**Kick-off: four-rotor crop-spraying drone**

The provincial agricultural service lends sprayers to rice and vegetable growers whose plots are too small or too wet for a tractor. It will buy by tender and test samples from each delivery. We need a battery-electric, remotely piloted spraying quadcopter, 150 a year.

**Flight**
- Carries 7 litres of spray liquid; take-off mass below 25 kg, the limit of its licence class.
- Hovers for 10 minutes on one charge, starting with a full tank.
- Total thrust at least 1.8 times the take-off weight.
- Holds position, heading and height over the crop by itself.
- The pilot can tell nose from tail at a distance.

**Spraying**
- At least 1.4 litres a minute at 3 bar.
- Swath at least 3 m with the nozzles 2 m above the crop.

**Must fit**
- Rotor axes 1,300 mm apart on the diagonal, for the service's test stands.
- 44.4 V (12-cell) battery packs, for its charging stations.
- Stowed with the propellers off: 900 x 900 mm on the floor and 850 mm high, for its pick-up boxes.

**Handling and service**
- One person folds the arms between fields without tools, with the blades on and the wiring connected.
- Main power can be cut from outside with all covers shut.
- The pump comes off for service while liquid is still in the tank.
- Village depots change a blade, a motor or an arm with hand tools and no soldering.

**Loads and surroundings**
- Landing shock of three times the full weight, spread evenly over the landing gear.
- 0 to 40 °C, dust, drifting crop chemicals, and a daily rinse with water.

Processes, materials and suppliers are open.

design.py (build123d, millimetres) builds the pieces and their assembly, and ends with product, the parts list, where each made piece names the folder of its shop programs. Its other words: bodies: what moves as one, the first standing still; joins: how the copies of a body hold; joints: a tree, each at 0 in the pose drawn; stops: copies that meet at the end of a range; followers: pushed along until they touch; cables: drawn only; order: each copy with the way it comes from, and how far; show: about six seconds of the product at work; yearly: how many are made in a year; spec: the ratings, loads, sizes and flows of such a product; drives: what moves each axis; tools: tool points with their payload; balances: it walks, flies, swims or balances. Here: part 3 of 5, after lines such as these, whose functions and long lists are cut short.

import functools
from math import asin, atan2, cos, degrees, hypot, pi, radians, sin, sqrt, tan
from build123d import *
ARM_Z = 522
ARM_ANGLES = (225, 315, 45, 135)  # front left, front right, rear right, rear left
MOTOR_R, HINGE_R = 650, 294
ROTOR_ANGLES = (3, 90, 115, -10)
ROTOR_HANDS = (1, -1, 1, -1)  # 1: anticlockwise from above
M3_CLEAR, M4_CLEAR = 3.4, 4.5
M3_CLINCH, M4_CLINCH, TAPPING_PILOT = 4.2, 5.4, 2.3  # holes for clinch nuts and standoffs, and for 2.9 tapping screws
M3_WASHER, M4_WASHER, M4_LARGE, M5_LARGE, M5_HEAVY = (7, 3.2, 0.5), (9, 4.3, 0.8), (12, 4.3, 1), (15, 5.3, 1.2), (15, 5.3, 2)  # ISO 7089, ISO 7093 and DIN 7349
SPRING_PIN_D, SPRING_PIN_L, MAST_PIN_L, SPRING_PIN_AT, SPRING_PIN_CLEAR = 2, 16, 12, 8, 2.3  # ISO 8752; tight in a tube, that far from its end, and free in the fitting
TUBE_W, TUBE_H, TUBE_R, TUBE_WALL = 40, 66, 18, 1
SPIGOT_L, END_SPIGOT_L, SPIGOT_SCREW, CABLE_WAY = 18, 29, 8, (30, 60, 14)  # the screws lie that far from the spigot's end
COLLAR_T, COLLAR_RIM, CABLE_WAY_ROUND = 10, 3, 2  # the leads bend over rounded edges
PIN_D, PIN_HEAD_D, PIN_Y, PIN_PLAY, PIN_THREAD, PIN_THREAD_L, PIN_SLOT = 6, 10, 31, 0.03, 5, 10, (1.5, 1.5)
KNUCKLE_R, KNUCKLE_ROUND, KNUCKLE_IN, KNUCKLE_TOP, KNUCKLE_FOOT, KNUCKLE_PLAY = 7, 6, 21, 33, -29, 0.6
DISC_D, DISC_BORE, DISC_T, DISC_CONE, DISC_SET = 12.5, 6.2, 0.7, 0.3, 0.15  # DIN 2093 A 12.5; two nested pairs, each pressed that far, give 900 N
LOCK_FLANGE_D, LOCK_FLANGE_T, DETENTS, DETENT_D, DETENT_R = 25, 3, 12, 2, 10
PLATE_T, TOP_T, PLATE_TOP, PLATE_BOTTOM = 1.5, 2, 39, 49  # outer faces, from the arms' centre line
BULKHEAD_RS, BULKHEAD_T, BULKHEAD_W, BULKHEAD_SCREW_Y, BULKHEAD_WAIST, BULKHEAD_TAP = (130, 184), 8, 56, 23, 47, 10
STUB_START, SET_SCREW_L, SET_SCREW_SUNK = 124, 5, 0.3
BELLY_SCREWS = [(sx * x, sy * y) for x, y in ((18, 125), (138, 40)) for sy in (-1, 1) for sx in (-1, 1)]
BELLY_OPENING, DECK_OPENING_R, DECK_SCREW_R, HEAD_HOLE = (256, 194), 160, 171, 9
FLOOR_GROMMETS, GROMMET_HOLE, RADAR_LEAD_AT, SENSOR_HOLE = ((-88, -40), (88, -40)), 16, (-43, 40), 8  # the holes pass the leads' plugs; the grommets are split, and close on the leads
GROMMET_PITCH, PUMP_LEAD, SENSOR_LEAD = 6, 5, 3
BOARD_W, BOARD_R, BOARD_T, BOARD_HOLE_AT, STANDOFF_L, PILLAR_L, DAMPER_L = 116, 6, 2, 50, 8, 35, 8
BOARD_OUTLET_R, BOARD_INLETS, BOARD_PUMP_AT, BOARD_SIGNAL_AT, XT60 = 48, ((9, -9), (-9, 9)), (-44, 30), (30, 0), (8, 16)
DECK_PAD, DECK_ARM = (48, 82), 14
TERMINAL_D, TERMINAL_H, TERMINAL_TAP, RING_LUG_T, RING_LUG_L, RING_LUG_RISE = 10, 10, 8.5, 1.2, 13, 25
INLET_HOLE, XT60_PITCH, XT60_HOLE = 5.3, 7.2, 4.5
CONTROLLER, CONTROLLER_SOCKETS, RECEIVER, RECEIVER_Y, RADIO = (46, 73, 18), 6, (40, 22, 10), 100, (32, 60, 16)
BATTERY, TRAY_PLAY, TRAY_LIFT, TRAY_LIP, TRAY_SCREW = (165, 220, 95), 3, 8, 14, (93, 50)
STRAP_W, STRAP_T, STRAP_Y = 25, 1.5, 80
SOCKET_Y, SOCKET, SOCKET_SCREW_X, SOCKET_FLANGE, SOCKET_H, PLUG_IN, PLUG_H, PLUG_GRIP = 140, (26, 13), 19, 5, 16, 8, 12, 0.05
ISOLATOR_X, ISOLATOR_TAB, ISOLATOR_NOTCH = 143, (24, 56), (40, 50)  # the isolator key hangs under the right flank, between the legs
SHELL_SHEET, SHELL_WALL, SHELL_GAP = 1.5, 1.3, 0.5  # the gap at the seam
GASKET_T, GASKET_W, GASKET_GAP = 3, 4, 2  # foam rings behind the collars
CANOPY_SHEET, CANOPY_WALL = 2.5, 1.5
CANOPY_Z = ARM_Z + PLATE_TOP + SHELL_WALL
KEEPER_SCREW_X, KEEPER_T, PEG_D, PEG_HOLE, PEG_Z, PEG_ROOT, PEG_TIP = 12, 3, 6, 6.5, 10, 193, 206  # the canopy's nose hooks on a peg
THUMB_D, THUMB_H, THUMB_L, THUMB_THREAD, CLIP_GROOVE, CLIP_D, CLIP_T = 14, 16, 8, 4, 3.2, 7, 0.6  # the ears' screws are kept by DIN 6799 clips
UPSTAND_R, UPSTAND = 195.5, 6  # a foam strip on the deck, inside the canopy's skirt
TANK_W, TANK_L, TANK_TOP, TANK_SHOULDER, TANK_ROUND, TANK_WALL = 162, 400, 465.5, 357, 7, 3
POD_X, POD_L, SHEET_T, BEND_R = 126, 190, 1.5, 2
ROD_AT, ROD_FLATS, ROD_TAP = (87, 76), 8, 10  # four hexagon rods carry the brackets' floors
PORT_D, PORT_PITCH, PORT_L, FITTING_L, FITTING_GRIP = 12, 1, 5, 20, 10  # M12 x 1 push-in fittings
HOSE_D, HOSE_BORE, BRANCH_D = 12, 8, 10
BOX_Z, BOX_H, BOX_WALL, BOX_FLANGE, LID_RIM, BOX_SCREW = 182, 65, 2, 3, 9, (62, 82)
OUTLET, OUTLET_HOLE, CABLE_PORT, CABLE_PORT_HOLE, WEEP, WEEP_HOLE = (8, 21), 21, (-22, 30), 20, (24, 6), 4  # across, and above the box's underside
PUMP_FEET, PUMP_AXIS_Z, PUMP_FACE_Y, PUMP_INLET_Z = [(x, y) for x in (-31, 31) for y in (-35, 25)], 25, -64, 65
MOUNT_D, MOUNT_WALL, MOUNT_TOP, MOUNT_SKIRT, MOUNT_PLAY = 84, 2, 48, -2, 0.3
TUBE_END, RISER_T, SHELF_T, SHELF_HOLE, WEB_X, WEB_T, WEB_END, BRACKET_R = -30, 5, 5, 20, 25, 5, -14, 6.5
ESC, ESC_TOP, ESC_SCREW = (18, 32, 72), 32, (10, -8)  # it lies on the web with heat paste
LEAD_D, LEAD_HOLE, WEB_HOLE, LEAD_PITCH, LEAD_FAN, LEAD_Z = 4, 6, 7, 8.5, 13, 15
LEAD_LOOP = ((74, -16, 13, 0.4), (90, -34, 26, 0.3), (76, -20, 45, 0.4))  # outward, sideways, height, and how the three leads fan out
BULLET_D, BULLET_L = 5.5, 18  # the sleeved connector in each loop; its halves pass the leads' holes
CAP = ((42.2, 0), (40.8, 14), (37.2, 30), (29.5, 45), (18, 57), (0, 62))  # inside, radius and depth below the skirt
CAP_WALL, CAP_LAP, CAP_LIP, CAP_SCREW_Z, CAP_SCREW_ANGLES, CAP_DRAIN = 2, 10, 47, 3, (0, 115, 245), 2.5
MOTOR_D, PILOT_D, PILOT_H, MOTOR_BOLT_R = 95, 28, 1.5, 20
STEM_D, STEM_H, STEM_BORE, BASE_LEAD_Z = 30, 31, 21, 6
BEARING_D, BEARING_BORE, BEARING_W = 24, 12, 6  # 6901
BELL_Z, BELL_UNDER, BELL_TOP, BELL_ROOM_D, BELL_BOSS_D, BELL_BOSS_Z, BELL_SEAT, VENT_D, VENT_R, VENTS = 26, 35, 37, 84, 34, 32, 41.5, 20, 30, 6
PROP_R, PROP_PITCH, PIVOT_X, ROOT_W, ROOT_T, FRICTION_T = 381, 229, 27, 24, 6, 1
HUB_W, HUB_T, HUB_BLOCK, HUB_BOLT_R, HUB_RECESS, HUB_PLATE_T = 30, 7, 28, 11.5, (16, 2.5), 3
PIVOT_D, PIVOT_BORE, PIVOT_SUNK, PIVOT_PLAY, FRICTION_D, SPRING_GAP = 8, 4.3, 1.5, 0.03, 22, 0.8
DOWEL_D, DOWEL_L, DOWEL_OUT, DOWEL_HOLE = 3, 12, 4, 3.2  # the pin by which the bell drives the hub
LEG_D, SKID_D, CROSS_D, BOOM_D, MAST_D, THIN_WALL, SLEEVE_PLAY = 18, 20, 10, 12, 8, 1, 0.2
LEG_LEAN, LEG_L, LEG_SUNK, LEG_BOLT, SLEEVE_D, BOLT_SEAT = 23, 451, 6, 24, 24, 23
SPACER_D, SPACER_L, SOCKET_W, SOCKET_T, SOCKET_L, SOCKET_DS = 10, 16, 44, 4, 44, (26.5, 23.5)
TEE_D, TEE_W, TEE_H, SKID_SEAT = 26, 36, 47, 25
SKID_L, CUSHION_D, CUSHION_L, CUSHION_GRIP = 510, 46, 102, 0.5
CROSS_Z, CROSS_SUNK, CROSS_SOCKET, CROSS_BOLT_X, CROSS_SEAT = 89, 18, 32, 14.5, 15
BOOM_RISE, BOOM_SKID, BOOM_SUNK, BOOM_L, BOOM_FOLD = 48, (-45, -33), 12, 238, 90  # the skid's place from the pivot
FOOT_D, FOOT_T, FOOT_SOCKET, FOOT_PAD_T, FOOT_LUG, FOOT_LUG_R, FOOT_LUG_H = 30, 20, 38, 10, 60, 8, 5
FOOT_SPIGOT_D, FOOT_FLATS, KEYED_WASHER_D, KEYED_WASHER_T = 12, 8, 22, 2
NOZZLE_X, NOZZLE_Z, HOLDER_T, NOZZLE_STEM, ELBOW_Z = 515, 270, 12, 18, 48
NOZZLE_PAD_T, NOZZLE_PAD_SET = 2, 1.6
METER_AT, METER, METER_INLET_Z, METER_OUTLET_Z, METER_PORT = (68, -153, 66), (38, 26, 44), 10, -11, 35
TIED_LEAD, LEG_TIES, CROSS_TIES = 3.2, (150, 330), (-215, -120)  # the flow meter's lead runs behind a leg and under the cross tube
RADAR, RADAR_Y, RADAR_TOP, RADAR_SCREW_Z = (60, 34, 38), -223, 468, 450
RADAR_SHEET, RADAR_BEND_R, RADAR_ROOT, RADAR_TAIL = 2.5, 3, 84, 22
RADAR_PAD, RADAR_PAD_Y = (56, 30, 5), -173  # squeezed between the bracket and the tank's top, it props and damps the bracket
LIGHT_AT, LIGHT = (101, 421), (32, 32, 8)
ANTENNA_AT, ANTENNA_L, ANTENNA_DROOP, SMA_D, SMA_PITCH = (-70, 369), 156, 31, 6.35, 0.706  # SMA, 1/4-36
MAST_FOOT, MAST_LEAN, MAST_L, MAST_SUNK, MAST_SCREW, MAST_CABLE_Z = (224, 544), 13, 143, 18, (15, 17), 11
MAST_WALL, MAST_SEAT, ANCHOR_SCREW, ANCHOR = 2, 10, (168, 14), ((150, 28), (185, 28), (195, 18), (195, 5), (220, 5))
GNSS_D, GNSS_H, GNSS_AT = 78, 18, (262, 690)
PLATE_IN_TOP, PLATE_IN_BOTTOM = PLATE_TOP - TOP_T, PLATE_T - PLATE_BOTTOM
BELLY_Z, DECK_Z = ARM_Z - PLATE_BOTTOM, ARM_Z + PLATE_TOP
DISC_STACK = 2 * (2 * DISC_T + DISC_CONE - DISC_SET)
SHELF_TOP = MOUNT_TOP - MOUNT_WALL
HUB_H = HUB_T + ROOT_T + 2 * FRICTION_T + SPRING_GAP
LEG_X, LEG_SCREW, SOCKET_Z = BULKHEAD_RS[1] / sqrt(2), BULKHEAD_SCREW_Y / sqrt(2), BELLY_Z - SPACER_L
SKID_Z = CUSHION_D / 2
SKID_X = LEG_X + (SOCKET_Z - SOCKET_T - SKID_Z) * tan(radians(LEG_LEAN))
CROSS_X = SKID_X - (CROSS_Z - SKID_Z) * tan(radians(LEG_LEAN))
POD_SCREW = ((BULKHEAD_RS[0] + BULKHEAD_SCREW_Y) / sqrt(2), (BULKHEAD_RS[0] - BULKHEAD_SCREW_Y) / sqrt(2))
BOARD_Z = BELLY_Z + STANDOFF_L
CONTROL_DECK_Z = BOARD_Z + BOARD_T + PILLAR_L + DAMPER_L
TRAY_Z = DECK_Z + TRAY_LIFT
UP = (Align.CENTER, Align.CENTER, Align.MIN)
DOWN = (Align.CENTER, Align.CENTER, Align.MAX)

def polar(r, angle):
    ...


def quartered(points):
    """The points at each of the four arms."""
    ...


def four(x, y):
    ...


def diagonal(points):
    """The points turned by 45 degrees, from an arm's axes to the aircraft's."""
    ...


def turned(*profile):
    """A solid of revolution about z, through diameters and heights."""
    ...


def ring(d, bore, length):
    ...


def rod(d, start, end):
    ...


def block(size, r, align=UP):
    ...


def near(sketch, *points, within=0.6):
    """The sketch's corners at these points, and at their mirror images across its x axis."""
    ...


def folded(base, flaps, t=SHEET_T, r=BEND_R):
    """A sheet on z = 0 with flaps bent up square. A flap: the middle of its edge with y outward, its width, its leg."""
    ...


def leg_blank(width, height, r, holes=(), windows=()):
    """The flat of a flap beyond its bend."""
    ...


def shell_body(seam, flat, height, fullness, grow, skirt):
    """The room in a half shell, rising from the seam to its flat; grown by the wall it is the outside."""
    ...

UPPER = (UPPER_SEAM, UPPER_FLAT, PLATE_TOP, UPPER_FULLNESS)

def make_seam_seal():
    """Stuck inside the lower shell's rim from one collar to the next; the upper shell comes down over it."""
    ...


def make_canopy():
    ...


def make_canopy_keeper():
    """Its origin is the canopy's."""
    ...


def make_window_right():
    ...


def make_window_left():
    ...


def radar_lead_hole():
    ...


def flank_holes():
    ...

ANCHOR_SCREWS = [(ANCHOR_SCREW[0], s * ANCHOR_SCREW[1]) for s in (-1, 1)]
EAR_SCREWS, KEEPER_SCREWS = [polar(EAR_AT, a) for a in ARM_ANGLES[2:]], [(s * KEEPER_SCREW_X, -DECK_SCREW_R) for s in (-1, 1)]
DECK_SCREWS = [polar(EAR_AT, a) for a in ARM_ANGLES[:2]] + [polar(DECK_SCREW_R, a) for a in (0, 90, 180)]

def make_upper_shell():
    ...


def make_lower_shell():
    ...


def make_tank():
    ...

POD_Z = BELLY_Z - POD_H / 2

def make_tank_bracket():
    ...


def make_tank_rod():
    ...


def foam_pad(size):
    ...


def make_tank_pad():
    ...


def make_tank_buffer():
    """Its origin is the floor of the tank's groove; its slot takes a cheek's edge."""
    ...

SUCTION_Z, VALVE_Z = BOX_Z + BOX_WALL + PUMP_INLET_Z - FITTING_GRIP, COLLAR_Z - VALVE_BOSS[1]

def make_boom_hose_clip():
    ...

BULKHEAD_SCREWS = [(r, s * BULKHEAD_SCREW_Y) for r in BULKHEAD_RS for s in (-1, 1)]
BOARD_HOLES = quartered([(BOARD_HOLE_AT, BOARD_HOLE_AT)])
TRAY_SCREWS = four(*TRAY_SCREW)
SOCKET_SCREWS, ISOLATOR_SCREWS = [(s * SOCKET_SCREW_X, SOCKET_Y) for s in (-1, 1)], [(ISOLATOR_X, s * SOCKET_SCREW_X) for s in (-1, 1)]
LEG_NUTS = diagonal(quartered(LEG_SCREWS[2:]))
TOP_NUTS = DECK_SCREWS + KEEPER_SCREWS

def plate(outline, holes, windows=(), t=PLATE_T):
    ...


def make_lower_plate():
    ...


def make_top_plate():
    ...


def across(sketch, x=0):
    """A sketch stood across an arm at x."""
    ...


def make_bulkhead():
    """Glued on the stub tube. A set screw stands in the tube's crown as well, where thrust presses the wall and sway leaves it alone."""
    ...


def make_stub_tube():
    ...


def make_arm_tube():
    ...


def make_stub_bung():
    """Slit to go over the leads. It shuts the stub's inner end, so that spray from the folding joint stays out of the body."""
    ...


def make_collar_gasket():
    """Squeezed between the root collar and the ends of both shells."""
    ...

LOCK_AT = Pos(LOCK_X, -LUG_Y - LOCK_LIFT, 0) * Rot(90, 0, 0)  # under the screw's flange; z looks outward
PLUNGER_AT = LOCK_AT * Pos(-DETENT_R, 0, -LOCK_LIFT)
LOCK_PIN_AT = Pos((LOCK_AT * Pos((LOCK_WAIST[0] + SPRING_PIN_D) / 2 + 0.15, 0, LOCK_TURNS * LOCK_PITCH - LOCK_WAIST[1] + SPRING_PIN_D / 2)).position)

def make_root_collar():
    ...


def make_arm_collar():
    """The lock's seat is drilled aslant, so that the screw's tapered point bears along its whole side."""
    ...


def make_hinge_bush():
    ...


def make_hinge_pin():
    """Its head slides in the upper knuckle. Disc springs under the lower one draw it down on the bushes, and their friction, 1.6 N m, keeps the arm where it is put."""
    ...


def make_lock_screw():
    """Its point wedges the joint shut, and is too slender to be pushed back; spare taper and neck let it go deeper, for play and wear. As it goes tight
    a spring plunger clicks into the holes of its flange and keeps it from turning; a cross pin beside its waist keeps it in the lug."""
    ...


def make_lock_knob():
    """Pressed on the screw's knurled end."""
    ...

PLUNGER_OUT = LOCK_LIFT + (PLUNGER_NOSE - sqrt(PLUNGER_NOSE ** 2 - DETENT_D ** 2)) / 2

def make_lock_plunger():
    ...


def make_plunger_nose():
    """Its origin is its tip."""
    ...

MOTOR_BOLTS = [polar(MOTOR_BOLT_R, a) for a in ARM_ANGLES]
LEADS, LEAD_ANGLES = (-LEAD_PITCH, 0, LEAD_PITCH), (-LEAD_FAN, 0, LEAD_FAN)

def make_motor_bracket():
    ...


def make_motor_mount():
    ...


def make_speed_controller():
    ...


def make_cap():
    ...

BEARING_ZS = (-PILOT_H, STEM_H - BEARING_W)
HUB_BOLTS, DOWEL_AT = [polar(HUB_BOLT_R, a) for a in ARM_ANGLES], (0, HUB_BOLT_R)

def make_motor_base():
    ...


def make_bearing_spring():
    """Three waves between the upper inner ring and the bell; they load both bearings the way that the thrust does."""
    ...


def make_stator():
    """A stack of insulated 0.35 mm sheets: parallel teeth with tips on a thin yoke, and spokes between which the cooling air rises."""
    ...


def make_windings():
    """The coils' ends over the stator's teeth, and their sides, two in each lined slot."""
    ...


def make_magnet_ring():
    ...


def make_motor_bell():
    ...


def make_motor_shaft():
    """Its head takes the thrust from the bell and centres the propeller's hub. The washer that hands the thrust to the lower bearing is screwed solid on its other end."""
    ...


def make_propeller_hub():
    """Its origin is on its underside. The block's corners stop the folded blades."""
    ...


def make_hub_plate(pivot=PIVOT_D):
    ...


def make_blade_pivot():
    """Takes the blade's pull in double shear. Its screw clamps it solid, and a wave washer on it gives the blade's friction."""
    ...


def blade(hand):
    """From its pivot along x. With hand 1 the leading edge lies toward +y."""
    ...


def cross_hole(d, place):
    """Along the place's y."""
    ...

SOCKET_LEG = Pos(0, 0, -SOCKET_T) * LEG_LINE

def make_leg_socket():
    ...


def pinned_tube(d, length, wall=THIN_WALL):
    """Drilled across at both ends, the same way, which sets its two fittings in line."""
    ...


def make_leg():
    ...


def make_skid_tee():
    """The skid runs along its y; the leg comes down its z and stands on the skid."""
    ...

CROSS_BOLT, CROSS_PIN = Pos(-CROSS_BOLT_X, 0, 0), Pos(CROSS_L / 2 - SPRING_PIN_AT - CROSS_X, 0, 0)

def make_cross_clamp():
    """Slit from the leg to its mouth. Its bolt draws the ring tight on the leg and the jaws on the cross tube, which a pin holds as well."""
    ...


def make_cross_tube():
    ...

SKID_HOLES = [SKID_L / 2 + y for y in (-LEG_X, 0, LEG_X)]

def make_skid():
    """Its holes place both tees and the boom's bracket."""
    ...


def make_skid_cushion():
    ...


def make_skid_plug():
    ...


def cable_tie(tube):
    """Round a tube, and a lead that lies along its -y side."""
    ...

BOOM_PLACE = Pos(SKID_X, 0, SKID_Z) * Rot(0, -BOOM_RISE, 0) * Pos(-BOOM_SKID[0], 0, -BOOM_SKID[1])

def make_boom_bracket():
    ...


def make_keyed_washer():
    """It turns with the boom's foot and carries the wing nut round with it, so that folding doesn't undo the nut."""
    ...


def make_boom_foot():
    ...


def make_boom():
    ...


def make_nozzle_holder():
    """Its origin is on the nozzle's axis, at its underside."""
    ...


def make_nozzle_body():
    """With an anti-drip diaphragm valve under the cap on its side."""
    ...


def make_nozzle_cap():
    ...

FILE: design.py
def make_spray_tip():
    """A cone of 60 degrees: it needs no setting to the line of flight, and stays clear of the skid."""
    return turned((5, -38), (15, -38), (15, -40), (10, -40), (10, -49), (7, -51), (1.2, -51), (1.2, -48), (5, -46))


def make_nozzle_elbow():
    """Seals on the nozzle body's stem, and draws the holder down on a rubber pad; the hose comes in along -x."""
    z = ELBOW_Z - HOLDER_T
    with BuildPart() as part:
        with BuildSketch():
            RegularPolygon(10.5, 6, major_radius=False)
        extrude(amount=18)
        add([rod(PORT_D, (0, 0, -PORT_L), (0, 0, 0)), rod(16, (0, 0, 18), (0, 0, z + 8)), rod(15, (0, 0, z), (-24, 0, z))])
        add([rod(7, (0, 0, -PORT_L), (0, 0, z + 4)), rod(6.5, (0, 0, z), (-24, 0, z)), rod(BRANCH_D, (FITTING_GRIP - 24, 0, z), (-24, 0, z))], mode=Mode.SUBTRACT)
    return part.part


# ======== Electronics, battery and sensors
def make_power_board():
    with BuildPart() as part:
        with BuildSketch():
            RectangleRounded(BOARD_W, BOARD_W, BOARD_R)
            with Locations(*BOARD_HOLES):
                Circle(1.6, mode=Mode.SUBTRACT)
            with Locations(*BOARD_INLETS):
                Circle(INLET_HOLE / 2, mode=Mode.SUBTRACT)
            with PolarLocations(BOARD_OUTLET_R, 4), GridLocations(0, XT60_PITCH, 1, 2):
                Circle(XT60_HOLE / 2, mode=Mode.SUBTRACT)
        extrude(amount=BOARD_T)
    return part.part


def make_control_deck():
    with BuildSketch() as outline:
        RectangleRounded(*DECK_PAD, 6)
        for turn in (0, 90):
            SlotCenterToCenter(2 * BOARD_HOLE_AT * sqrt(2), DECK_ARM, rotation=turn)
        fillet(near(outline, *[(s * x, y) for s in (-1, 1) for x, y in ((DECK_PAD[0] / 2, DECK_ARM / 2), (DECK_ARM / 2, DECK_PAD[1] / 2))]), 6)
    return plate(outline.sketch, [(M3_CLEAR, diagonal(BOARD_HOLES))])


def cased(size, sockets):
    """A cased unit with a row of keyed sockets on each end."""
    with BuildPart() as part:
        add(block(size, 2))
        with Locations((0, 0, size[2] / 2)), GridLocations(size[0] / (sockets + 0.5), size[1], sockets, 2):
            Box(size[0] / (sockets + 0.5) - 2, 2, 4, mode=Mode.SUBTRACT)
    return part.part


def tray_sheet():
    w, l = BATTERY[0] + TRAY_PLAY - 2 * BEND_R, BATTERY[1] + TRAY_PLAY - 2 * BEND_R
    with BuildSketch() as base:
        RectangleRounded(w, l, 8)
        with GridLocations(0, 2 * TRAY_SCREW[1], 1, 2):
            SlotCenterToCenter(2 * TRAY_SCREW[0], 16)
        with Locations(*TRAY_SCREWS):
            Circle(M4_CLEAR / 2, mode=Mode.SUBTRACT)
        with GridLocations(72, 64, 2, 2):
            RectangleRounded(56, 52, 10, mode=Mode.SUBTRACT)
    lips = [(Pos(0, l / 2), 90), (Pos(0, -l / 2) * Rot(0, 0, 180), 90), (Pos(w / 2, 0) * Rot(0, 0, -90), 60), (Pos(-w / 2, 0) * Rot(0, 0, 90), 60)]
    return base.sketch, [(place, width, leg_blank(width, TRAY_LIP, 5)) for place, width in lips]


def make_battery_tray():
    return folded(*tray_sheet())


def make_battery_strap():
    def loop(grow):
        with BuildSketch(Plane.XZ) as sketch:
            with Locations((0, (BATTERY[2] + SHEET_T) / 2)):
                Rectangle(BATTERY[0] + 2 * grow, BATTERY[2] + SHEET_T + 2 * grow)
            fillet(sketch.vertices().group_by(Axis.Y)[-1], 4 + grow)
            fillet(sketch.vertices().group_by(Axis.Y)[0], 0.5 + grow)
        return sketch.sketch

    with BuildPart() as part:
        extrude(loop(STRAP_T), STRAP_W / 2, both=True)
        extrude(loop(0), STRAP_W, both=True, mode=Mode.SUBTRACT)
    return part.part


def make_receiver():
    """Its two aerials reach out from between the plates."""
    with BuildPart() as part:
        add(cased(RECEIVER, 1))
        add([rod(1.5, (s * 10, RECEIVER[1] / 2 - 2, 5), (s * 45, 88, 28)) for s in (-1, 1)])
    return part.part


def keyed(size):
    """A connector's section; two corners are cut off, so that it goes in one way only."""
    with BuildSketch() as sketch:
        Rectangle(*size)
        chamfer(sketch.vertices().group_by(Axis.X if size[0] > size[1] else Axis.Y)[0], min(size) / 4)
    return sketch.sketch


def socket(size):
    with BuildPart() as part:
        extrude(keyed(size), SOCKET_H)
        extrude(Pos(0, 0, SOCKET_H) * keyed([v - 2 for v in size]), -PLUG_IN, mode=Mode.SUBTRACT)
    return part.part


def plug(size):
    with BuildPart() as part:
        extrude(Pos(0, 0, SOCKET_H) * keyed([v - 2 + PLUG_GRIP for v in size]), -PLUG_IN)
        extrude(Pos(0, 0, SOCKET_H) * keyed(size), PLUG_H)
    return part.part


def make_arm_socket():
    """XT60, with its two solder pins."""
    with BuildPart() as part:
        add(socket(XT60))
        with GridLocations(0, XT60_PITCH, 1, 2):
            Cylinder(XT60_HOLE / 2 - 0.1, BOARD_T + 1, align=DOWN)
    return part.part


def make_panel_socket():
    """Its threaded flange lies behind the plate, so the socket goes in with its leads on."""
    with BuildPart() as part:
        with BuildSketch():
            RectangleRounded(2 * SOCKET_SCREW_X + 8, SOCKET[1] + 4, 3)
            with GridLocations(2 * SOCKET_SCREW_X, 0, 2, 1):
                Circle(1.5, mode=Mode.SUBTRACT)
        extrude(amount=-SOCKET_FLANGE)
        add(socket(SOCKET))
        extrude(keyed([v - 1 for v in SOCKET]), -PLUG_H)
    return part.part


def make_isolator_key():
    """A plug that bridges its socket, with a ring for a gloved finger."""
    with BuildPart() as part:
        add(plug(SOCKET))
        with Locations((0, 0, SOCKET_H + PLUG_H + 11)):
            Torus(14, 2, rotation=(90, 0, 0))
    return part.part


def make_board_terminal():
    """Soldered on its pad; its pin stands in the board's hole."""
    pin, floor = INLET_HOLE - 0.2, TERMINAL_H - TERMINAL_TAP
    return turned((0, -BOARD_T), (pin, -BOARD_T), (pin, 0), (TERMINAL_D, 0), (TERMINAL_D, TERMINAL_H), (5, TERMINAL_H), (5, floor), (0, floor))


RING_LUG_BARREL = Pos(TERMINAL_D / 2 + 3, 0, 3.5) * Rot(0, 90 - RING_LUG_RISE, 0)


def make_ring_lug():
    with BuildPart() as part:
        with BuildSketch():
            Circle(TERMINAL_D / 2)
            Rectangle(TERMINAL_D, 7, align=(Align.MIN, Align.CENTER))
            Circle(INLET_HOLE / 2, mode=Mode.SUBTRACT)
        extrude(amount=RING_LUG_T)
        with Locations(RING_LUG_BARREL):
            Cylinder(3.7, RING_LUG_L, align=UP)
    return part.part


def radar_sheet():
    """Under the nose, upside down: its y runs forward from the two screws that hold it."""
    half, reach = RADAR[0] / 2 - RADAR_BEND_R, BELLY_SCREWS[0][1] - RADAR_Y
    drop = BELLY_Z - SHELL_WALL - RADAR_SHEET - RADAR_BEND_R - RADAR_SCREW_Z
    side = ((RADAR_ROOT / 2, -RADAR_TAIL), (RADAR_ROOT / 2, 15), (half, 60), (half, reach + 22))
    with BuildSketch() as base:
        Polygon(*side, *((-x, y) for x, y in side[::-1]), align=None)
        fillet(base.vertices(), 4)
        with GridLocations(2 * BELLY_SCREWS[0][0], 0, 2, 1):
            Circle(M3_CLEAR / 2, mode=Mode.SUBTRACT)
    return base.sketch, [(Pos(s * half, reach) * Rot(0, 0, -90 * s), 26, leg_blank(26, drop + 8, 8, [(M3_CLEAR, (0, drop))])) for s in (-1, 1)]


def make_radar_bracket():
    return folded(*radar_sheet(), RADAR_SHEET, RADAR_BEND_R)


def make_radar_pad():
    return foam_pad(RADAR_PAD)


def make_radar():
    z = RADAR_SCREW_Z - RADAR_TOP
    with BuildPart() as part:
        add(block(RADAR, 3, DOWN))
        add(rod(11, (0, -8, -RADAR[2]), (0, -8, -RADAR[2] - 7)))
        add([rod(3, (s * RADAR[0] / 2, 0, z), (s * (RADAR[0] / 2 - 6), 0, z)) for s in (-1, 1)], mode=Mode.SUBTRACT)
    return part.part


def make_status_light():
    with BuildPart() as part:
        Cylinder(LIGHT[0] / 2 - 3, LIGHT[2] + 4, align=UP)
        fillet(part.edges().sort_by(Axis.Z)[-1], 3.5)
        add(block(LIGHT, 2))
        with Locations((0, 0, LIGHT[2] + 2.5)), PolarLocations(5.4, 3, 30):
            Sphere(4.2)
        Cylinder(3.5, 4, align=DOWN)  # the sleeve of its lead
    return part.part


def make_antenna():
    """On a threaded stud along z; the whip is swivelled down toward -y."""
    with BuildPart() as part:
        add([rod(SMA_D, (0, 0, -7), (0, 0, 0)), rod(11, (0, 0, 0), (0, 0, 12))])
        with Locations((0, 0, 12)):
            Sphere(6.5)
        with Locations(Pos(0, 0, 12) * Rot(ANTENNA_DROOP, 0, 0)):
            Cone(5, 3, ANTENNA_L, align=UP)
    return part.part


MAST_PLACE = Pos(MAST_FOOT[0], 0, MAST_FOOT[1]) * Rot(0, MAST_LEAN, 0)


def make_mast_foot():
    """A saddle on the upper shell's right flank; its origin is the middle of the shell's seam."""
    mast, turn = Pos(0, 0, -ARM_Z) * MAST_PLACE, Rot(0, 0, 45)
    with BuildPart() as part:
        with Locations((MAST_FOOT[0] - 1, 0, 3)):
            add(block((30, 2 * MAST_SCREW[0] + 12, 26), 3, (Align.MAX, Align.CENTER, Align.MIN)))
        with Locations(mast * Pos(0, 0, -5)):
            Cylinder(MAST_D / 2 + 3, MAST_SUNK + 8, align=UP)
        add(turn * shell_body(*UPPER, SHELL_WALL, True), mode=Mode.SUBTRACT)
        with Locations(mast):
            Cylinder((MAST_D + SLEEVE_PLAY) / 2, 2 * MAST_SUNK, align=UP, mode=Mode.SUBTRACT)
        add(cross_hole(SPRING_PIN_CLEAR, mast * Pos(0, 0, SPRING_PIN_AT)), mode=Mode.SUBTRACT)
        for d, place in flank_holes():
            with Locations(turn * place):
                Cylinder(d / 2, 30, align=DOWN, mode=Mode.SUBTRACT)
        for d, place in flank_holes()[:2]:
            with Locations(turn * place * Pos(0, 0, -MAST_SEAT)):
                Cylinder(3.3, 20, align=DOWN, mode=Mode.SUBTRACT)
    return part.part


def make_mast_anchor():
    """Under the top plate, behind the foot: it takes the mast's load off the shell."""
    turn = Rot(0, 0, 45)
    with BuildPart() as part:
        with BuildSketch(Plane.XZ):
            Polygon(*ANCHOR, (ANCHOR[-1][0], PLATE_IN_TOP), (ANCHOR[0][0], PLATE_IN_TOP), align=None)
        extrude(amount=MAST_SCREW[0] + 6, both=True)
        add(turn * shell_body(*UPPER, 0, True), mode=Mode.INTERSECT)
        with Locations((0, 0, PLATE_IN_TOP)):
            with Locations((DECK_SCREW_R, 0)):
                Cylinder(4, 4, align=DOWN, mode=Mode.SUBTRACT)
            with Locations(*ANCHOR_SCREWS):
                Cylinder(TAPPING_PILOT / 2, 12, align=DOWN, mode=Mode.SUBTRACT)
        for (d, place), bore in zip(flank_holes(), (TAPPING_PILOT, TAPPING_PILOT, SENSOR_HOLE)):
            with Locations(turn * place):
                Cylinder(bore / 2, 44, mode=Mode.SUBTRACT)
    return part.part


def make_mast():
    return pinned_tube(MAST_D, MAST_L, MAST_WALL)


def make_mast_head():
    """Its origin is the middle of the receiver's underside."""
    top = Pos(-GNSS_AT[0], 0, -GNSS_AT[1]) * MAST_PLACE * Pos(0, 0, MAST_L)
    with BuildPart() as part:
        with Locations(top * Pos(0, 0, 6)):
            Cylinder(MAST_D / 2 + 2.5, MAST_SUNK + 4, align=DOWN)
        split(bisect_by=Plane.XY.offset(-1), keep=Keep.BOTTOM)
        add(turned((0, 0), (0, -6), (24, -6), (48, -2), (48, 0)))
        with Locations(top):
            Cylinder((MAST_D + SLEEVE_PLAY) / 2, 2 * MAST_SUNK, align=DOWN, mode=Mode.SUBTRACT)
        add(cross_hole(SPRING_PIN_CLEAR, top * Pos(0, 0, -SPRING_PIN_AT)), mode=Mode.SUBTRACT)
    return part.part


def make_gnss_receiver():
    with BuildPart() as part:
        Cylinder(GNSS_D / 2, GNSS_H, align=UP)
        fillet(part.edges().sort_by(Axis.Z)[-1], 10)
        fillet(part.edges().sort_by(Axis.Z)[0], 2)
    return part.part


# ======== Standard parts
def socket_screw(d, length, head, key):
    with BuildPart() as part:
        add(turned((0, -length), (0.77 * d, -length), (d, 0.12 * d - length), (d, 0), *head, (0, head[-1][1])))
        with BuildSketch(Plane.XY.offset(head[-1][1])):
            RegularPolygon(key / 2, 6, major_radius=False)
        extrude(amount=-0.55 * head[-1][1], mode=Mode.SUBTRACT)
    return part.part


def button_screw(d, length):
    """ISO 7380"""
    return socket_screw(d, length, [(1.9 * d, 0), (1.9 * d, 0.08 * d), (1.6 * d, 0.32 * d), (0.9 * d, 0.55 * d)], {3: 2, 4: 2.5, 5: 3}[d])


def cap_screw(d, length):
    """ISO 4762"""
    head = {3: 5.5, 4: 7}[d]
    return socket_screw(d, length, [(head, 0), (head, 0.9 * d), (0.9 * head, d)], {3: 2.5, 4: 3}[d])


def tapping_screw(length):
    return turned((0, -length), (0.6, -length), (2.9, 2.3 - length), (2.9, 0), (5.5, 0), (5.5, 1.4), (3.6, 2.4), (0, 2.4))

def thumb_screw():
    """M4, with a neck for its clip."""
    neck = THUMB_THREAD - THUMB_L
    return turned((0, -THUMB_L), (3, -THUMB_L), (4, 0.5 - THUMB_L), (4, neck), (CLIP_GROOVE, neck), (CLIP_GROOVE, 0), (THUMB_D, 0), (THUMB_D, THUMB_H - 1), (THUMB_D - 2, THUMB_H), (0, THUMB_H))


def set_screw():
    """ISO 4026 M3"""
    with BuildPart() as part:
        add(turned((0, -SET_SCREW_L), (2.3, -SET_SCREW_L), (3, 0.35 - SET_SCREW_L), (3, 0), (0, 0)))
        with BuildSketch():
            RegularPolygon(0.75, 6, major_radius=False)
        extrude(amount=-2, mode=Mode.SUBTRACT)
    return part.part


def dowel(d, length):
    """ISO 2338"""
    return turned((0, 0), (0.8 * d, 0), (d, 0.1 * d), (d, length - 0.1 * d), (0.8 * d, length), (0, length))


def spring_pin(length):
    """ISO 8752; its origin is its middle."""
    with BuildPart() as part:
        with BuildSketch():
            Circle(SPRING_PIN_D / 2)
            Circle(0.3 * SPRING_PIN_D, mode=Mode.SUBTRACT)
            Rectangle(SPRING_PIN_D, 0.1, align=(Align.MIN, Align.CENTER), mode=Mode.SUBTRACT)
        extrude(amount=length / 2, both=True)
    return part.part


def disc_spring():
    """At its free height, standing on its rim."""
    return turned((DISC_D, 0), (DISC_D, DISC_T), (DISC_BORE, DISC_T + DISC_CONE), (DISC_BORE, DISC_CONE))


def hexagon(flats, height, bore=0, shank=None):
    """A nut, a bolt or a pillar; the shank hangs below."""
    with BuildPart() as part:
        with BuildSketch():
            RegularPolygon(flats / 2, 6, major_radius=False)
        extrude(amount=height)
        if shank:
            Cylinder(shank[0] / 2, shank[1], align=DOWN)
        if bore:
            with Locations((0, 0, height)):
                Cylinder(bore / 2, min(height, 8), align=DOWN, mode=Mode.SUBTRACT)
    return part.part


def lock_nut(d):
    """ISO 10511"""
    flats, body, height = {3: (5.5, 2.4, 4), 5: (8, 4.7, 6.2)}[d]
    with BuildPart() as part:
        add(hexagon(flats, body, d))
        add(turned((d, body), (0.94 * flats, body), (0.8 * flats, height), (d, height)))
    return part.part


def clinch_nut(d):
    body, height, shank = {3: (6.3, 1.5, M3_CLINCH), 4: (7.9, 2, M4_CLINCH)}[d]
    return turned((d, -0.9), (shank, -0.9), (shank, 0), (body, 0), (body, height), (d, height))


def wing_nut():
    """DIN 315 M5"""
    with BuildPart() as part:
        Cone(5, 4, 6.5, align=UP)
        with BuildSketch(Plane.XZ):
            Polygon((4, 2.3), (12.5, 9), (12.5, 11.5), (8.5, 13), (3, 6), align=None)
            mirror(about=Plane.YZ)
        extrude(amount=1, both=True)
        Cylinder(2.5, 30, mode=Mode.SUBTRACT)
    return part.part


def e_clip():
    with BuildPart() as part:
        add(ring(CLIP_D, CLIP_GROOVE, CLIP_T))
        Box(CLIP_D, 0.84 * CLIP_GROOVE, 2, align=(Align.MAX, Align.CENTER, Align.CENTER), mode=Mode.SUBTRACT)
    return part.part


def grommet(d, hole, bore, wall, lip=1.5):
    """Its groove lies on z = 0 to wall."""
    return turned((bore, -lip), (d - lip, -lip), (d, 0), (hole, 0), (hole, wall), (d, wall), (d - lip, wall + lip), (bore, wall + lip))


def floor_grommet(*leads):
    with BuildPart() as part:
        add(grommet(GROMMET_HOLE + 4, GROMMET_HOLE, 0, PLATE_T))
        for k, d in enumerate(leads):
            with Locations((0, (k - (len(leads) - 1) / 2) * GROMMET_PITCH)):
                Hole(d / 2)
    return part.part


def damper():
    return turned((0, -6), (3, -6), (3, 0), (8, 0), (8, 1.5), (6.5, DAMPER_L / 2), (8, DAMPER_L - 1.5), (8, DAMPER_L), (3, DAMPER_L), (3, DAMPER_L - 3), (0, DAMPER_L - 3))


def bearing_outer():
    return turned((20, 0), (BEARING_D, 0), (BEARING_D, BEARING_W), (20, BEARING_W), (20, BEARING_W - 0.3), (16, BEARING_W - 0.3), *raceway(16), (16, 0.3), (20, 0.3))


def bearing_inner():
    return turned((BEARING_BORE, 0), (BEARING_BORE, BEARING_W), (15.9, BEARING_W), *raceway(15.9), (15.9, 0))


def raceway(land):
    return [(land - deep, BEARING_W / 2 + z) for deep, z in ((0, 1.2), (1.2, 0.6), (1.2, -0.6), (0, -1.2))]


# ======== Where the pieces stand
FLIP, TURN = Rot(180, 0, 0), Rot(0, 0, 180)
SIDES = (Location(), TURN)  # right, left
ARMS = [Pos(0, 0, ARM_Z) * Rot(0, 0, angle) for angle in ARM_ANGLES]
HINGES, MOUNTS = ([arm * Pos(r, 0, 0) for arm in ARMS] for r in (HINGE_R, MOTOR_R))
MOTORS = [mount * Pos(0, 0, MOUNT_TOP) for mount in MOUNTS]
ROTORS = [Pos(motor.position) * Rot(0, 0, angle) for motor, angle in zip(MOTORS, ROTOR_ANGLES)]
HUBS = [rotor * Pos(0, 0, BELL_SEAT) for rotor in ROTORS]
PIVOTS = [hub * side * Pos(PIVOT_X, 0, HUB_T + FRICTION_T + ROOT_T / 2) for hub in HUBS for side in SIDES]
CAPS = [mount * Pos(0, 0, MOUNT_SKIRT) * FLIP for mount in MOUNTS]
PINS = [hinge * Pos(0, PIN_Y, 0) for hinge in HINGES]
LOCKS, PLUNGERS = ([hinge * place for hinge in HINGES] for place in (LOCK_AT, PLUNGER_AT))
DISCS = [pin * Pos(0, 0, KNUCKLE_FOOT - DISC_STACK / 2) * facing * Pos(0, 0, -DISC_CONE - k * DISC_T) for pin in PINS for facing, k in ((FLIP, 2), (FLIP, 1), (Location(), 1), (Location(), 2))]
HINGE_WASHERS = [pin * Pos(0, 0, KNUCKLE_FOOT - DISC_STACK) * FLIP for pin in PINS]
UPPER_AT = Pos(0, 0, ARM_Z) * Rot(0, 0, 45)
LOWER_AT, BOARD_AT = UPPER_AT * FLIP, Pos(0, 0, BOARD_Z) * Rot(0, 0, 45)
TANK_AT, BOX_AT, PUMP_AT = Pos(0, 0, TANK_SHOULDER), Pos(0, 0, BOX_Z), Pos(0, 0, BOX_Z + BOX_WALL)
PODS = [side * Plane((POD_X, 0, POD_Z), x_dir=(0, -1, 0), z_dir=(-1, 0, 0)).location for side in SIDES]
ANTENNA = Plane((POD_X, *ANTENNA_AT), x_dir=(0, 1, 0), z_dir=(1, 0, 0)).location
RADIO_X, CONTROLLER_Z = (TANK_W / 2 + POD_X) / 2, CONTROL_DECK_Z + PLATE_T
CORNERS = [side * Pos(0, y, 0) for side in SIDES for y in (-LEG_X, LEG_X)]
LEG_SOCKETS, CLAMPS = ([corner * Pos(x, 0, z) for corner in CORNERS] for x, z in ((LEG_X, SOCKET_Z), (CROSS_X, CROSS_Z)))
LEGS = [socket_ * SOCKET_LEG * Pos(0, 0, LEG_SUNK) for socket_ in LEG_SOCKETS]
SKID_ENDS = [side * Pos(SKID_X, s * SKID_L / 2, SKID_Z) * Rot(-90 * s, 0, 0) for side in SIDES for s in (-1, 1)]
BOOMS, NOZZLES = ([side * place for side in SIDES] for place in (BOOM_PLACE, Pos(NOZZLE_X, 0, NOZZLE_Z)))
OUTLETS = [arm * Pos(BOARD_OUTLET_R, 0, BOARD_Z + BOARD_T - ARM_Z) for arm in ARMS]
FITTING, VALVE_AT = Pos(OUTLET[0], PUMP_FACE_Y, BOX_Z + OUTLET[1]) * Rot(90, 0, 0), Pos(0, 0, VALVE_Z)
BATTERY_SOCKET, ISOLATOR = Pos(0, SOCKET_Y, DECK_Z - TOP_T), Pos(ISOLATOR_X, 0, BELLY_Z + PLATE_T) * Rot(0, 0, 90) * FLIP
TERMINALS = [BOARD_AT * Pos(*at, BOARD_T) * Rot(0, 0, turn) for at, turn in zip(BOARD_INLETS, (-45, 45))]  # plus, minus
RING_LUGS = [terminal * Pos(0, 0, TERMINAL_H) for terminal in TERMINALS]
SKIDS = [side * Pos(SKID_X, -SKID_L / 2, SKID_Z) * Rot(0, -LEG_LEAN, 0) * Rot(-90, 0, 0) for side in SIDES]
POD_GROMMET = Pos(-POD_SCREW[0], -POD_SCREW[1], TANK_SHOULDER - SHEET_T)
TIES = [*(LEGS[3] * Pos(0, 0, z) for z in LEG_TIES), *(Plane((x, -LEG_X, CROSS_Z), x_dir=(0, 1, 0), z_dir=(1, 0, 0)).location for x in CROSS_TIES)]


def phase_loop(y, angle):
    """The points of a phase lead's loop, and the place of its connector at the last of them."""
    *loop, at = (Vector(x + y * lean, y + side, z) for x, side, z, lean in LEAD_LOOP)
    onward = Vector(*polar(MOTOR_D / 2, angle), MOUNT_TOP + BASE_LEAD_Z) - loop[-1]
    return loop, Plane(at, z_dir=onward).offset(-BULLET_L / 2).location


def level(points, z, facing=Location()):
    return [Pos(*p, z) * facing for p in points]


def through_tube(frames, x, width=TUBE_W):
    return [frame * Pos(x, s * width / 2, 0) * Rot(-90 * s, 0, 0) for frame in frames for s in (-1, 1)]


# Fasteners: z points from the work to the head
ROOT_SCREWS, COLLAR_SCREWS = (through_tube(HINGES, s * (COLLAR_T + SPIGOT_L - SPIGOT_SCREW)) for s in (-1, 1))
BRACKET_SCREWS = through_tube(MOUNTS, TUBE_END - END_SPIGOT_L + SPIGOT_SCREW)
SET_SCREWS = [arm * Pos(r, 0, PLATE_IN_TOP - SET_SCREW_SUNK) for arm in ARMS for r in BULKHEAD_RS]
ROD_SCREWS = [*level(four(*ROD_AT), BELLY_Z + PLATE_T), *level(four(*ROD_AT), TANK_SHOULDER - SHEET_T, FLIP)]
TOP_SCREWS = level(diagonal(quartered(BULKHEAD_SCREWS)), DECK_Z)
FLOOR_SCREWS, POD_SCREWS = level(four(*POD_SCREW[::-1]), BELLY_Z, FLIP), level(four(*POD_SCREW), BELLY_Z - SHEET_T, FLIP)
LEG_SPACERS = [socket_ * Pos(*p, 0) for socket_ in LEG_SOCKETS for p in four(LEG_SCREW, LEG_SCREW)]
LEG_BOLTS = [leg * Pos(0, 0, z) * Rot(0, -90, 0) * Pos(0, 0, BOLT_SEAT / 2) for leg in LEGS for z in (LEG_BOLT, LEG_L - LEG_BOLT)]
SKID_BOLTS = [skid * Pos(0, 0, z) * Rot(0, -90, 0) * Pos(0, 0, SKID_SEAT / 2) for skid in SKIDS for z in SKID_HOLES]
CLAMP_BOLTS = [clamp * CROSS_BOLT * Rot(90 * (-1) ** k, 0, 0) * Pos(0, 0, CROSS_SEAT / 2) for k, clamp in enumerate(CLAMPS)]
CLAMP_PINS = [clamp * CROSS_PIN * Rot(90, 0, 0) for clamp in CLAMPS]
LEG_BOLT_NUTS, SKID_NUTS, CLAMP_NUTS = ([bolt * Pos(0, 0, -seat) * FLIP for bolt in bolts] for bolts, seat in ((LEG_BOLTS, BOLT_SEAT), (SKID_BOLTS, SKID_SEAT), (CLAMP_BOLTS, CROSS_SEAT)))
BOOM_PINS = [boom * Pos(BOOM_SUNK + x, 0, 0) * Rot(90, 0, 0) for boom in BOOMS for x in (SPRING_PIN_AT, BOOM_L - SPRING_PIN_AT)]
MAST_PINS = [MAST_PLACE * Pos(0, 0, z) * Rot(90, 0, 0) for z in (SPRING_PIN_AT, MAST_L - SPRING_PIN_AT)]
BULLETS = [mount * phase_loop(y, a)[1] for mount in MOUNTS for y, a in zip(LEADS, LEAD_ANGLES)]
LEG_WASHERS, PUMP_WASHERS = [spacer * Pos(0, 0, -SOCKET_T) * FLIP for spacer in LEG_SPACERS], level(PUMP_FEET, BOX_Z, FLIP)
SHELL_WASHERS = [*level(BELLY_SCREWS[2:], BELLY_Z - SHELL_WALL, FLIP), *level(DECK_SCREWS, CANOPY_Z)]
BLADE_WASHERS = [pivot * Pos(0, 0, ROOT_T / 2 + FRICTION_T + SPRING_GAP + HUB_PLATE_T) for pivot in PIVOTS]
RADAR_SCREWS = [Pos(s * (RADAR[0] / 2 + RADAR_SHEET), RADAR_Y, RADAR_SCREW_Z) * Rot(0, 90 * s, 0) for s in (-1, 1)]
METER_SCREWS = [Pos(METER_AT) * Pos(s * 13, METER[1] / 2 + 3, 0) * Rot(-90, 0, 0) for s in (-1, 1)]
MOTOR_SCREWS = [mount * Pos(*p, SHELF_TOP - SHELF_T) * FLIP for mount in MOUNTS for p in MOTOR_BOLTS]
ESC_SCREWS = [mount * Pos(WEB_X + WEB_T, s * ESC_SCREW[0], ESC_SCREW[1]) * Rot(0, 90, 0) for mount in MOUNTS for s in (-1, 1)]
CAP_SEAT = CAP[0][0] + CAP_WALL + (CAP_SCREW_Z - MOUNT_SKIRT + 2) * tan(radians(1))
CAP_SCREWS = [mount * Rot(0, 0, a) * Pos(CAP_SEAT, 0, CAP_SCREW_Z) * Rot(0, 90, 0) for mount in MOUNTS for a in CAP_SCREW_ANGLES]
LEAD_GROMMETS = [mount * Rot(0, 0, a) * Pos(d / 2 - MOUNT_WALL, 0, z) * Rot(0, 90, 0) for mount in MOUNTS for d, z in ((MOUNT_D, LEAD_Z), (MOTOR_D + 0.5, MOUNT_TOP + BASE_LEAD_Z)) for a in LEAD_ANGLES]
BOOM_NUTS = [boom * Pos(0, 0, -FOOT_T / 2 - FOOT_PAD_T - KEYED_WASHER_T) * FLIP for boom in BOOMS]


def mast_screws():
    return [UPPER_AT * place * Pos(0, 0, -MAST_SEAT) * FLIP for _, place in flank_holes()[:2]]


if __name__ == "__main__":
    m3x4, m3x5, m3x6, m3x8, m3x10, m4x10, m4x12, m5x8 = (button_screw(*size) for size in ((3, 4), (3, 5), (3, 6), (3, 8), (3, 10), (4, 10), (4, 12), (5, 8)))
    m3_nut, m4_nut, tapping, long_tapping = clinch_nut(3), clinch_nut(4), tapping_screw(9.5), tapping_screw(19)
    m3_washer, m4_washer, m4_large, m5_large, m5_heavy = (ring(*size) for size in (M3_WASHER, M4_WASHER, M4_LARGE, M5_LARGE, M5_HEAVY))
    bulkhead, stub_tube, root_collar, arm_collar, arm_tube = make_bulkhead(), make_stub_tube(), make_root_collar(), make_arm_collar(), make_arm_tube()
    bush, pin, disc, hinge_nut, lock_screw, knob = make_hinge_bush(), make_hinge_pin(), disc_spring(), lock_nut(PIN_THREAD), make_lock_screw(), make_lock_knob()
    plunger, plunger_nose, cross_pin, mast_pin, crown_screw = make_lock_plunger(), make_plunger_nose(), spring_pin(SPRING_PIN_L), spring_pin(MAST_PIN_L), set_screw()
    seam_seal, gasket, bung, clip, buffer = make_seam_seal(), make_collar_gasket(), make_stub_bung(), e_clip(), make_tank_buffer()
    panel_socket, terminal, ring_lug, bullet = make_panel_socket(), make_board_terminal(), make_ring_lug(), dowel(BULLET_D, BULLET_L)
    motor_bracket, motor_mount, controller, cap = make_motor_bracket(), make_motor_mount(), make_speed_controller(), make_cap()
    base, stator, windings, magnets, bell, shaft = make_motor_base(), make_stator(), make_windings(), make_magnet_ring(), make_motor_bell(), make_motor_shaft()
    outer, inner, bearing_spring, end_screw = bearing_outer(), bearing_inner(), make_bearing_spring(), button_screw(5, 10)
    hub, hub_plate, left_blade, right_blade = make_propeller_hub(), make_hub_plate(), blade(1), blade(-1)
    blade_pivot, friction_washer, blade_spring, tank_rod = make_blade_pivot(), ring(FRICTION_D, PIVOT_D + 0.2, FRICTION_T), ring(16, 8.4, 0.5), make_tank_rod()
    motor_screw, hub_screw, hub_dowel, pivot_screw, tray_screw = cap_screw(4, 12), cap_screw(4, 28), dowel(DOWEL_D, DOWEL_L), button_screw(4, 20), button_screw(4, 16)
    leg_socket, leg, tee, cross_clamp, cross_tube = make_leg_socket(), make_leg(), make_skid_tee(), make_cross_clamp(), make_cross_tube()
    skid, cushion, skid_plug, leg_spacer, leg_screw, leg_bolt, leg_nut = make_skid(), make_skid_cushion(), make_skid_plug(), ring(SPACER_D, 4.3, SPACER_L), cap_screw(4, 30), cap_screw(3, 30), lock_nut(3)
    boom_bracket, boom_foot, boom, hose_clip, holder = make_boom_bracket(), make_boom_foot(), make_boom(), make_boom_hose_clip(), make_nozzle_holder()
    nozzle, nozzle_cap, tip, elbow, boom_bolt, boom_nut = make_nozzle_body(), make_nozzle_cap(), make_spray_tip(), make_nozzle_elbow(), hexagon(8, 3.5, shank=(5, 40)), wing_nut()
    wave_washer, keyed_washer, nozzle_pad = ring(10, 5.3, 0.5), make_keyed_washer(), ring(26, NOZZLE_STEM, NOZZLE_PAD_T)
    clamp_bolt, leg_tie, cross_tie = cap_screw(3, 20), cable_tie(LEG_D), cable_tie(CROSS_D)
    tank_bracket, pad, strap, tray_spacer, thumb = make_tank_bracket(), make_tank_pad(), make_battery_strap(), ring(8, 4.3, TRAY_LIFT), thumb_screw()
    standoff, pillar, mount, arm_socket, arm_plug = ring(M3_CLINCH, 3, STANDOFF_L), hexagon(5.5, PILLAR_L, 3, (3, 6)), damper(), make_arm_socket(), plug(XT60)
    lead_grommet = grommet(LEAD_HOLE + 2, LEAD_HOLE, LEAD_D + 0.2, MOUNT_WALL, 1)

    assembly = Compound(children=[
        Pos(0, 0, BELLY_Z) * make_lower_plate(),  # Lower plate-1
        Pos(0, 0, DECK_Z - TOP_T) * make_top_plate(),  # Top plate-1
        *[arm * Pos(r, 0, 0) * bulkhead for arm in ARMS for r in BULKHEAD_RS],  # Bulkhead
        *[arm * Pos(STUB_START, 0, 0) * stub_tube for arm in ARMS],  # Stub tube
        *[place * root_collar for place in HINGES],  # Root collar
        *[place * m3x5 for place in ROOT_SCREWS + COLLAR_SCREWS + BRACKET_SCREWS],  # Tube screw
        *[place * crown_screw for place in SET_SCREWS],  # Bulkhead screw
        *[arm * across(bung, STUB_START) for arm in ARMS],  # Stub bung
        *[place * across(gasket, -COLLAR_T - GASKET_T) for place in HINGES],  # Collar gasket
        *[place * m4x10 for place in TOP_SCREWS + FLOOR_SCREWS + POD_SCREWS],  # Frame screw
        *[place * m3_nut for place in level(BELLY_SCREWS, BELLY_Z + PLATE_T) + level(TOP_NUTS, DECK_Z - TOP_T, FLIP)],  # Clinch nut M3
        *[place * m4_nut for place in level(LEG_NUTS, BELLY_Z + PLATE_T) + level(TRAY_SCREWS + EAR_SCREWS, DECK_Z - TOP_T, FLIP)],  # Clinch nut M4
        Pos(*FLOOR_GROMMETS[0], BELLY_Z) * floor_grommet(PUMP_LEAD, SENSOR_LEAD),  # Left floor grommet-1
        Pos(*FLOOR_GROMMETS[1], BELLY_Z) * floor_grommet(SENSOR_LEAD, SENSOR_LEAD),  # Right floor grommet-1
        POD_GROMMET * floor_grommet(PUMP_LEAD + 4),  # Grommet-1
        UPPER_AT * make_upper_shell(),  # Upper shell-1
        LOWER_AT * make_lower_shell(),  # Lower shell-1
        *[arm * seam_seal for arm in ARMS],  # Seam seal
        Pos(0, 0, CANOPY_Z) * ring(2 * (UPSTAND_R + UPSTAND), 2 * UPSTAND_R, UPSTAND),  # Deck upstand-1
        *[place * m3_washer for place in SHELL_WASHERS],  # Shell washer
        *[place * Pos(0, 0, M3_WASHER[2]) * m3x6 for place in SHELL_WASHERS],  # Shell screw
        Pos(0, 0, CANOPY_Z) * make_canopy(),  # Canopy-1
        Pos(0, 0, CANOPY_Z) * make_window_right(),  # Right window-1
        Pos(0, 0, CANOPY_Z) * make_window_left(),  # Left window-1
        *[place * thumb for place in level(EAR_SCREWS, CANOPY_Z + CANOPY_WALL)],  # Canopy screw
        *[place * clip for place in level(EAR_SCREWS, CANOPY_Z - 0.2 - CLIP_T)],  # Canopy screw clip
        Pos(0, 0, CANOPY_Z) * make_canopy_keeper(),  # Canopy keeper-1
        *[place * m3x8 for place in level(KEEPER_SCREWS, CANOPY_Z + KEEPER_T)],  # Keeper screw

        *[place * standoff for place in level(diagonal(BOARD_HOLES), BELLY_Z)],  # Board standoff
        BOARD_AT * make_power_board(),  # Power board-1
        *[place * arm_socket for place in OUTLETS],  # Arm socket
        *[place * arm_plug for place in OUTLETS],  # Arm plug
        *[place * terminal for place in TERMINALS],  # Board terminal
        *[place * ring_lug for place in RING_LUGS],  # Ring lug
        *[place * Pos(0, 0, RING_LUG_T) * m5x8 for place in RING_LUGS],  # Terminal screw
        *[place * pillar for place in level(diagonal(BOARD_HOLES), BOARD_Z + BOARD_T)],  # Deck pillar
        *[place * mount for place in level(diagonal(BOARD_HOLES), CONTROL_DECK_Z - DAMPER_L)],  # Deck damper
        Pos(0, 0, CONTROL_DECK_Z) * make_control_deck(),  # Control deck-1
        *[place * m3x4 for place in level(diagonal(BOARD_HOLES), CONTROLLER_Z)],  # Deck screw
        Pos(0, 0, CONTROLLER_Z) * cased(CONTROLLER, CONTROLLER_SOCKETS),  # Flight controller-1
        Pos(0, RECEIVER_Y, BELLY_Z + PLATE_T) * make_receiver(),  # Receiver-1
        *[place * tray_spacer for place in level(TRAY_SCREWS, DECK_Z)],  # Tray spacer
        Pos(0, 0, TRAY_Z) * make_battery_tray(),  # Battery tray-1
        *[place * tray_screw for place in level(TRAY_SCREWS, TRAY_Z + SHEET_T)],  # Tray screw
        Pos(0, 0, TRAY_Z + SHEET_T) * block(BATTERY, 4),  # Battery-1
        *[Pos(0, y, TRAY_Z) * strap for y in (-STRAP_Y, STRAP_Y)],  # Battery strap
        BATTERY_SOCKET * panel_socket,  # Battery socket-1
        BATTERY_SOCKET * plug(SOCKET),  # Battery plug-1
        ISOLATOR * panel_socket,  # Isolator socket-1
        ISOLATOR * make_isolator_key(),  # Isolator key-1
        *[place * m3x6 for place in level(SOCKET_SCREWS, DECK_Z) + level(ISOLATOR_SCREWS, BELLY_Z, FLIP)],  # Socket screw

        Pos(0, BELLY_SCREWS[0][1], BELLY_Z - SHELL_WALL) * FLIP * make_radar_bracket(),  # Radar bracket-1
        *[place * m3x8 for place in level(BELLY_SCREWS[:2], BELLY_Z - SHELL_WALL - RADAR_SHEET, FLIP)],  # Radar bracket screw
        Pos(0, RADAR_Y, RADAR_TOP) * make_radar(),  # Height radar-1
        *[place * m3x8 for place in RADAR_SCREWS],  # Radar screw
        Pos(0, RADAR_PAD_Y, BELLY_Z - SHELL_WALL - RADAR_SHEET - RADAR_PAD[2]) * make_radar_pad(),  # Radar pad-1
        LOWER_AT * radar_lead_hole() * FLIP * grommet(SENSOR_HOLE + 3, SENSOR_HOLE, SENSOR_LEAD, SHELL_WALL),  # Radar grommet-1
        Pos(RADIO_X, 0, TANK_SHOULDER) * cased(RADIO, 1),  # Telemetry radio-1
        ANTENNA * make_antenna(),  # Antenna-1
        ANTENNA * Pos(0, 0, -SHEET_T) * FLIP * hexagon(8, 1.8, SMA_D),  # Antenna nut-1
        Pos(LIGHT_AT[0], -POD_L / 2, LIGHT_AT[1]) * Rot(90, 0, 0) * make_status_light(),  # Status light-1
        Pos(0, 0, ARM_Z) * make_mast_anchor(),  # Mast anchor-1
        *[place * tapping for place in level(ANCHOR_SCREWS, DECK_Z)],  # Anchor screw
        Pos(0, 0, ARM_Z) * make_mast_foot(),  # Mast foot-1
        *[place * long_tapping for place in mast_screws()],  # Mast screw
        MAST_PLACE * make_mast(),  # Mast-1
        *[place * mast_pin for place in MAST_PINS],  # Mast pin
        Pos(GNSS_AT[0], 0, GNSS_AT[1]) * make_mast_head(),  # Mast head-1
        Pos(GNSS_AT[0], 0, GNSS_AT[1]) * make_gnss_receiver(),  # Satellite receiver-1

        *[place * arm_collar for place in HINGES],  # Arm collar
        *[place * facing * Pos(0, 0, KNUCKLE_IN) * bush for place in PINS for facing in (Location(), FLIP)],  # Hinge bush
        *[place * pin for place in PINS],  # Hinge pin
        *[place * disc for place in DISCS],  # Hinge spring
        *[place * m5_heavy for place in HINGE_WASHERS],  # Hinge washer
        *[place * Pos(0, 0, M5_HEAVY[2]) * hinge_nut for place in HINGE_WASHERS],  # Hinge nut
        *[place * lock_screw for place in LOCKS],  # Lock screw
        *[place * Pos(0, 0, LOCK_FLANGE_T) * knob for place in LOCKS],  # Lock knob
        *[place * LOCK_PIN_AT * cross_pin for place in HINGES],  # Lock pin
        *[place * plunger for place in PLUNGERS],  # Lock plunger
        *[place * Pos(0, 0, PLUNGER_OUT) * plunger_nose for place in PLUNGERS],  # Plunger nose
        *[place * Pos(COLLAR_T, 0, 0) * arm_tube for place in HINGES],  # Arm tube
        *[place * motor_bracket for place in MOUNTS],  # Motor bracket
        *[place * motor_mount for place in MOUNTS],  # Motor mount
        *[place * controller for place in MOUNTS],  # Speed controller
        *[place * m3x10 for place in ESC_SCREWS],  # Controller screw
        *[place * lead_grommet for place in LEAD_GROMMETS],  # Lead grommet
        *[place * bullet for place in BULLETS],  # Phase connector
        *[place * cap for place in CAPS[:2]],  # Yellow cap

        *[place * cap for place in CAPS[2:]],  # Green cap
        *[place * m3x6 for place in CAP_SCREWS],  # Cap screw

        *[place * base for place in MOTORS],  # Motor base
        *[place * motor_screw for place in MOTOR_SCREWS],  # Motor screw
        *[place * stator for place in MOTORS],  # Stator
        *[place * windings for place in MOTORS],  # Windings
        *[place * Pos(0, 0, z) * outer for place in MOTORS for z in BEARING_ZS],  # Bearing outer ring
        *[place * Pos(0, 0, z) * inner for place in MOTORS for z in BEARING_ZS],  # Bearing inner ring
        *[place * magnets for place in ROTORS],  # Magnet ring
        *[place * bell for place in ROTORS],  # Motor bell
        *[place * shaft for place in ROTORS],  # Motor shaft
        *[place * Pos(0, 0, STEM_H) * bearing_spring for place in ROTORS],  # Bearing spring
        *[place * Pos(0, 0, -PILOT_H) * FLIP * m5_heavy for place in ROTORS],  # Shaft washer
        *[place * Pos(0, 0, -PILOT_H - M5_HEAVY[2]) * FLIP * end_screw for place in ROTORS],  # Shaft screw
        *[place * hub for place in HUBS],  # Propeller hub
        *[place * Pos(*DOWEL_AT, DOWEL_OUT - DOWEL_L) * hub_dowel for place in HUBS],  # Hub dowel
        *[place * Pos(0, 0, HUB_H) * hub_plate for place in HUBS],  # Hub plate
        *[place * Pos(*p, HUB_H + HUB_PLATE_T) * hub_screw for place in HUBS for p in HUB_BOLTS],  # Hub screw
        *[place * left_blade for k, place in enumerate(PIVOTS) if ROTOR_HANDS[k // 2] > 0],  # Anticlockwise blade
        *[place * right_blade for k, place in enumerate(PIVOTS) if ROTOR_HANDS[k // 2] < 0],  # Clockwise blade
        *[place * Pos(0, 0, -ROOT_T / 2 - FRICTION_T - PIVOT_SUNK) * blade_pivot for place in PIVOTS],  # Blade pivot
        *[place * Pos(0, 0, z) * friction_washer for place in PIVOTS for z in (-ROOT_T / 2 - FRICTION_T, ROOT_T / 2)],  # Friction washer
        *[place * Pos(0, 0, ROOT_T / 2 + FRICTION_T) * blade_spring for place in PIVOTS],  # Blade spring washer
        *[place * m4_large for place in BLADE_WASHERS],  # Blade washer
        *[place * Pos(0, 0, M4_LARGE[2]) * pivot_screw for place in BLADE_WASHERS],  # Blade screw

        TANK_AT * make_tank(),  # Tank-1
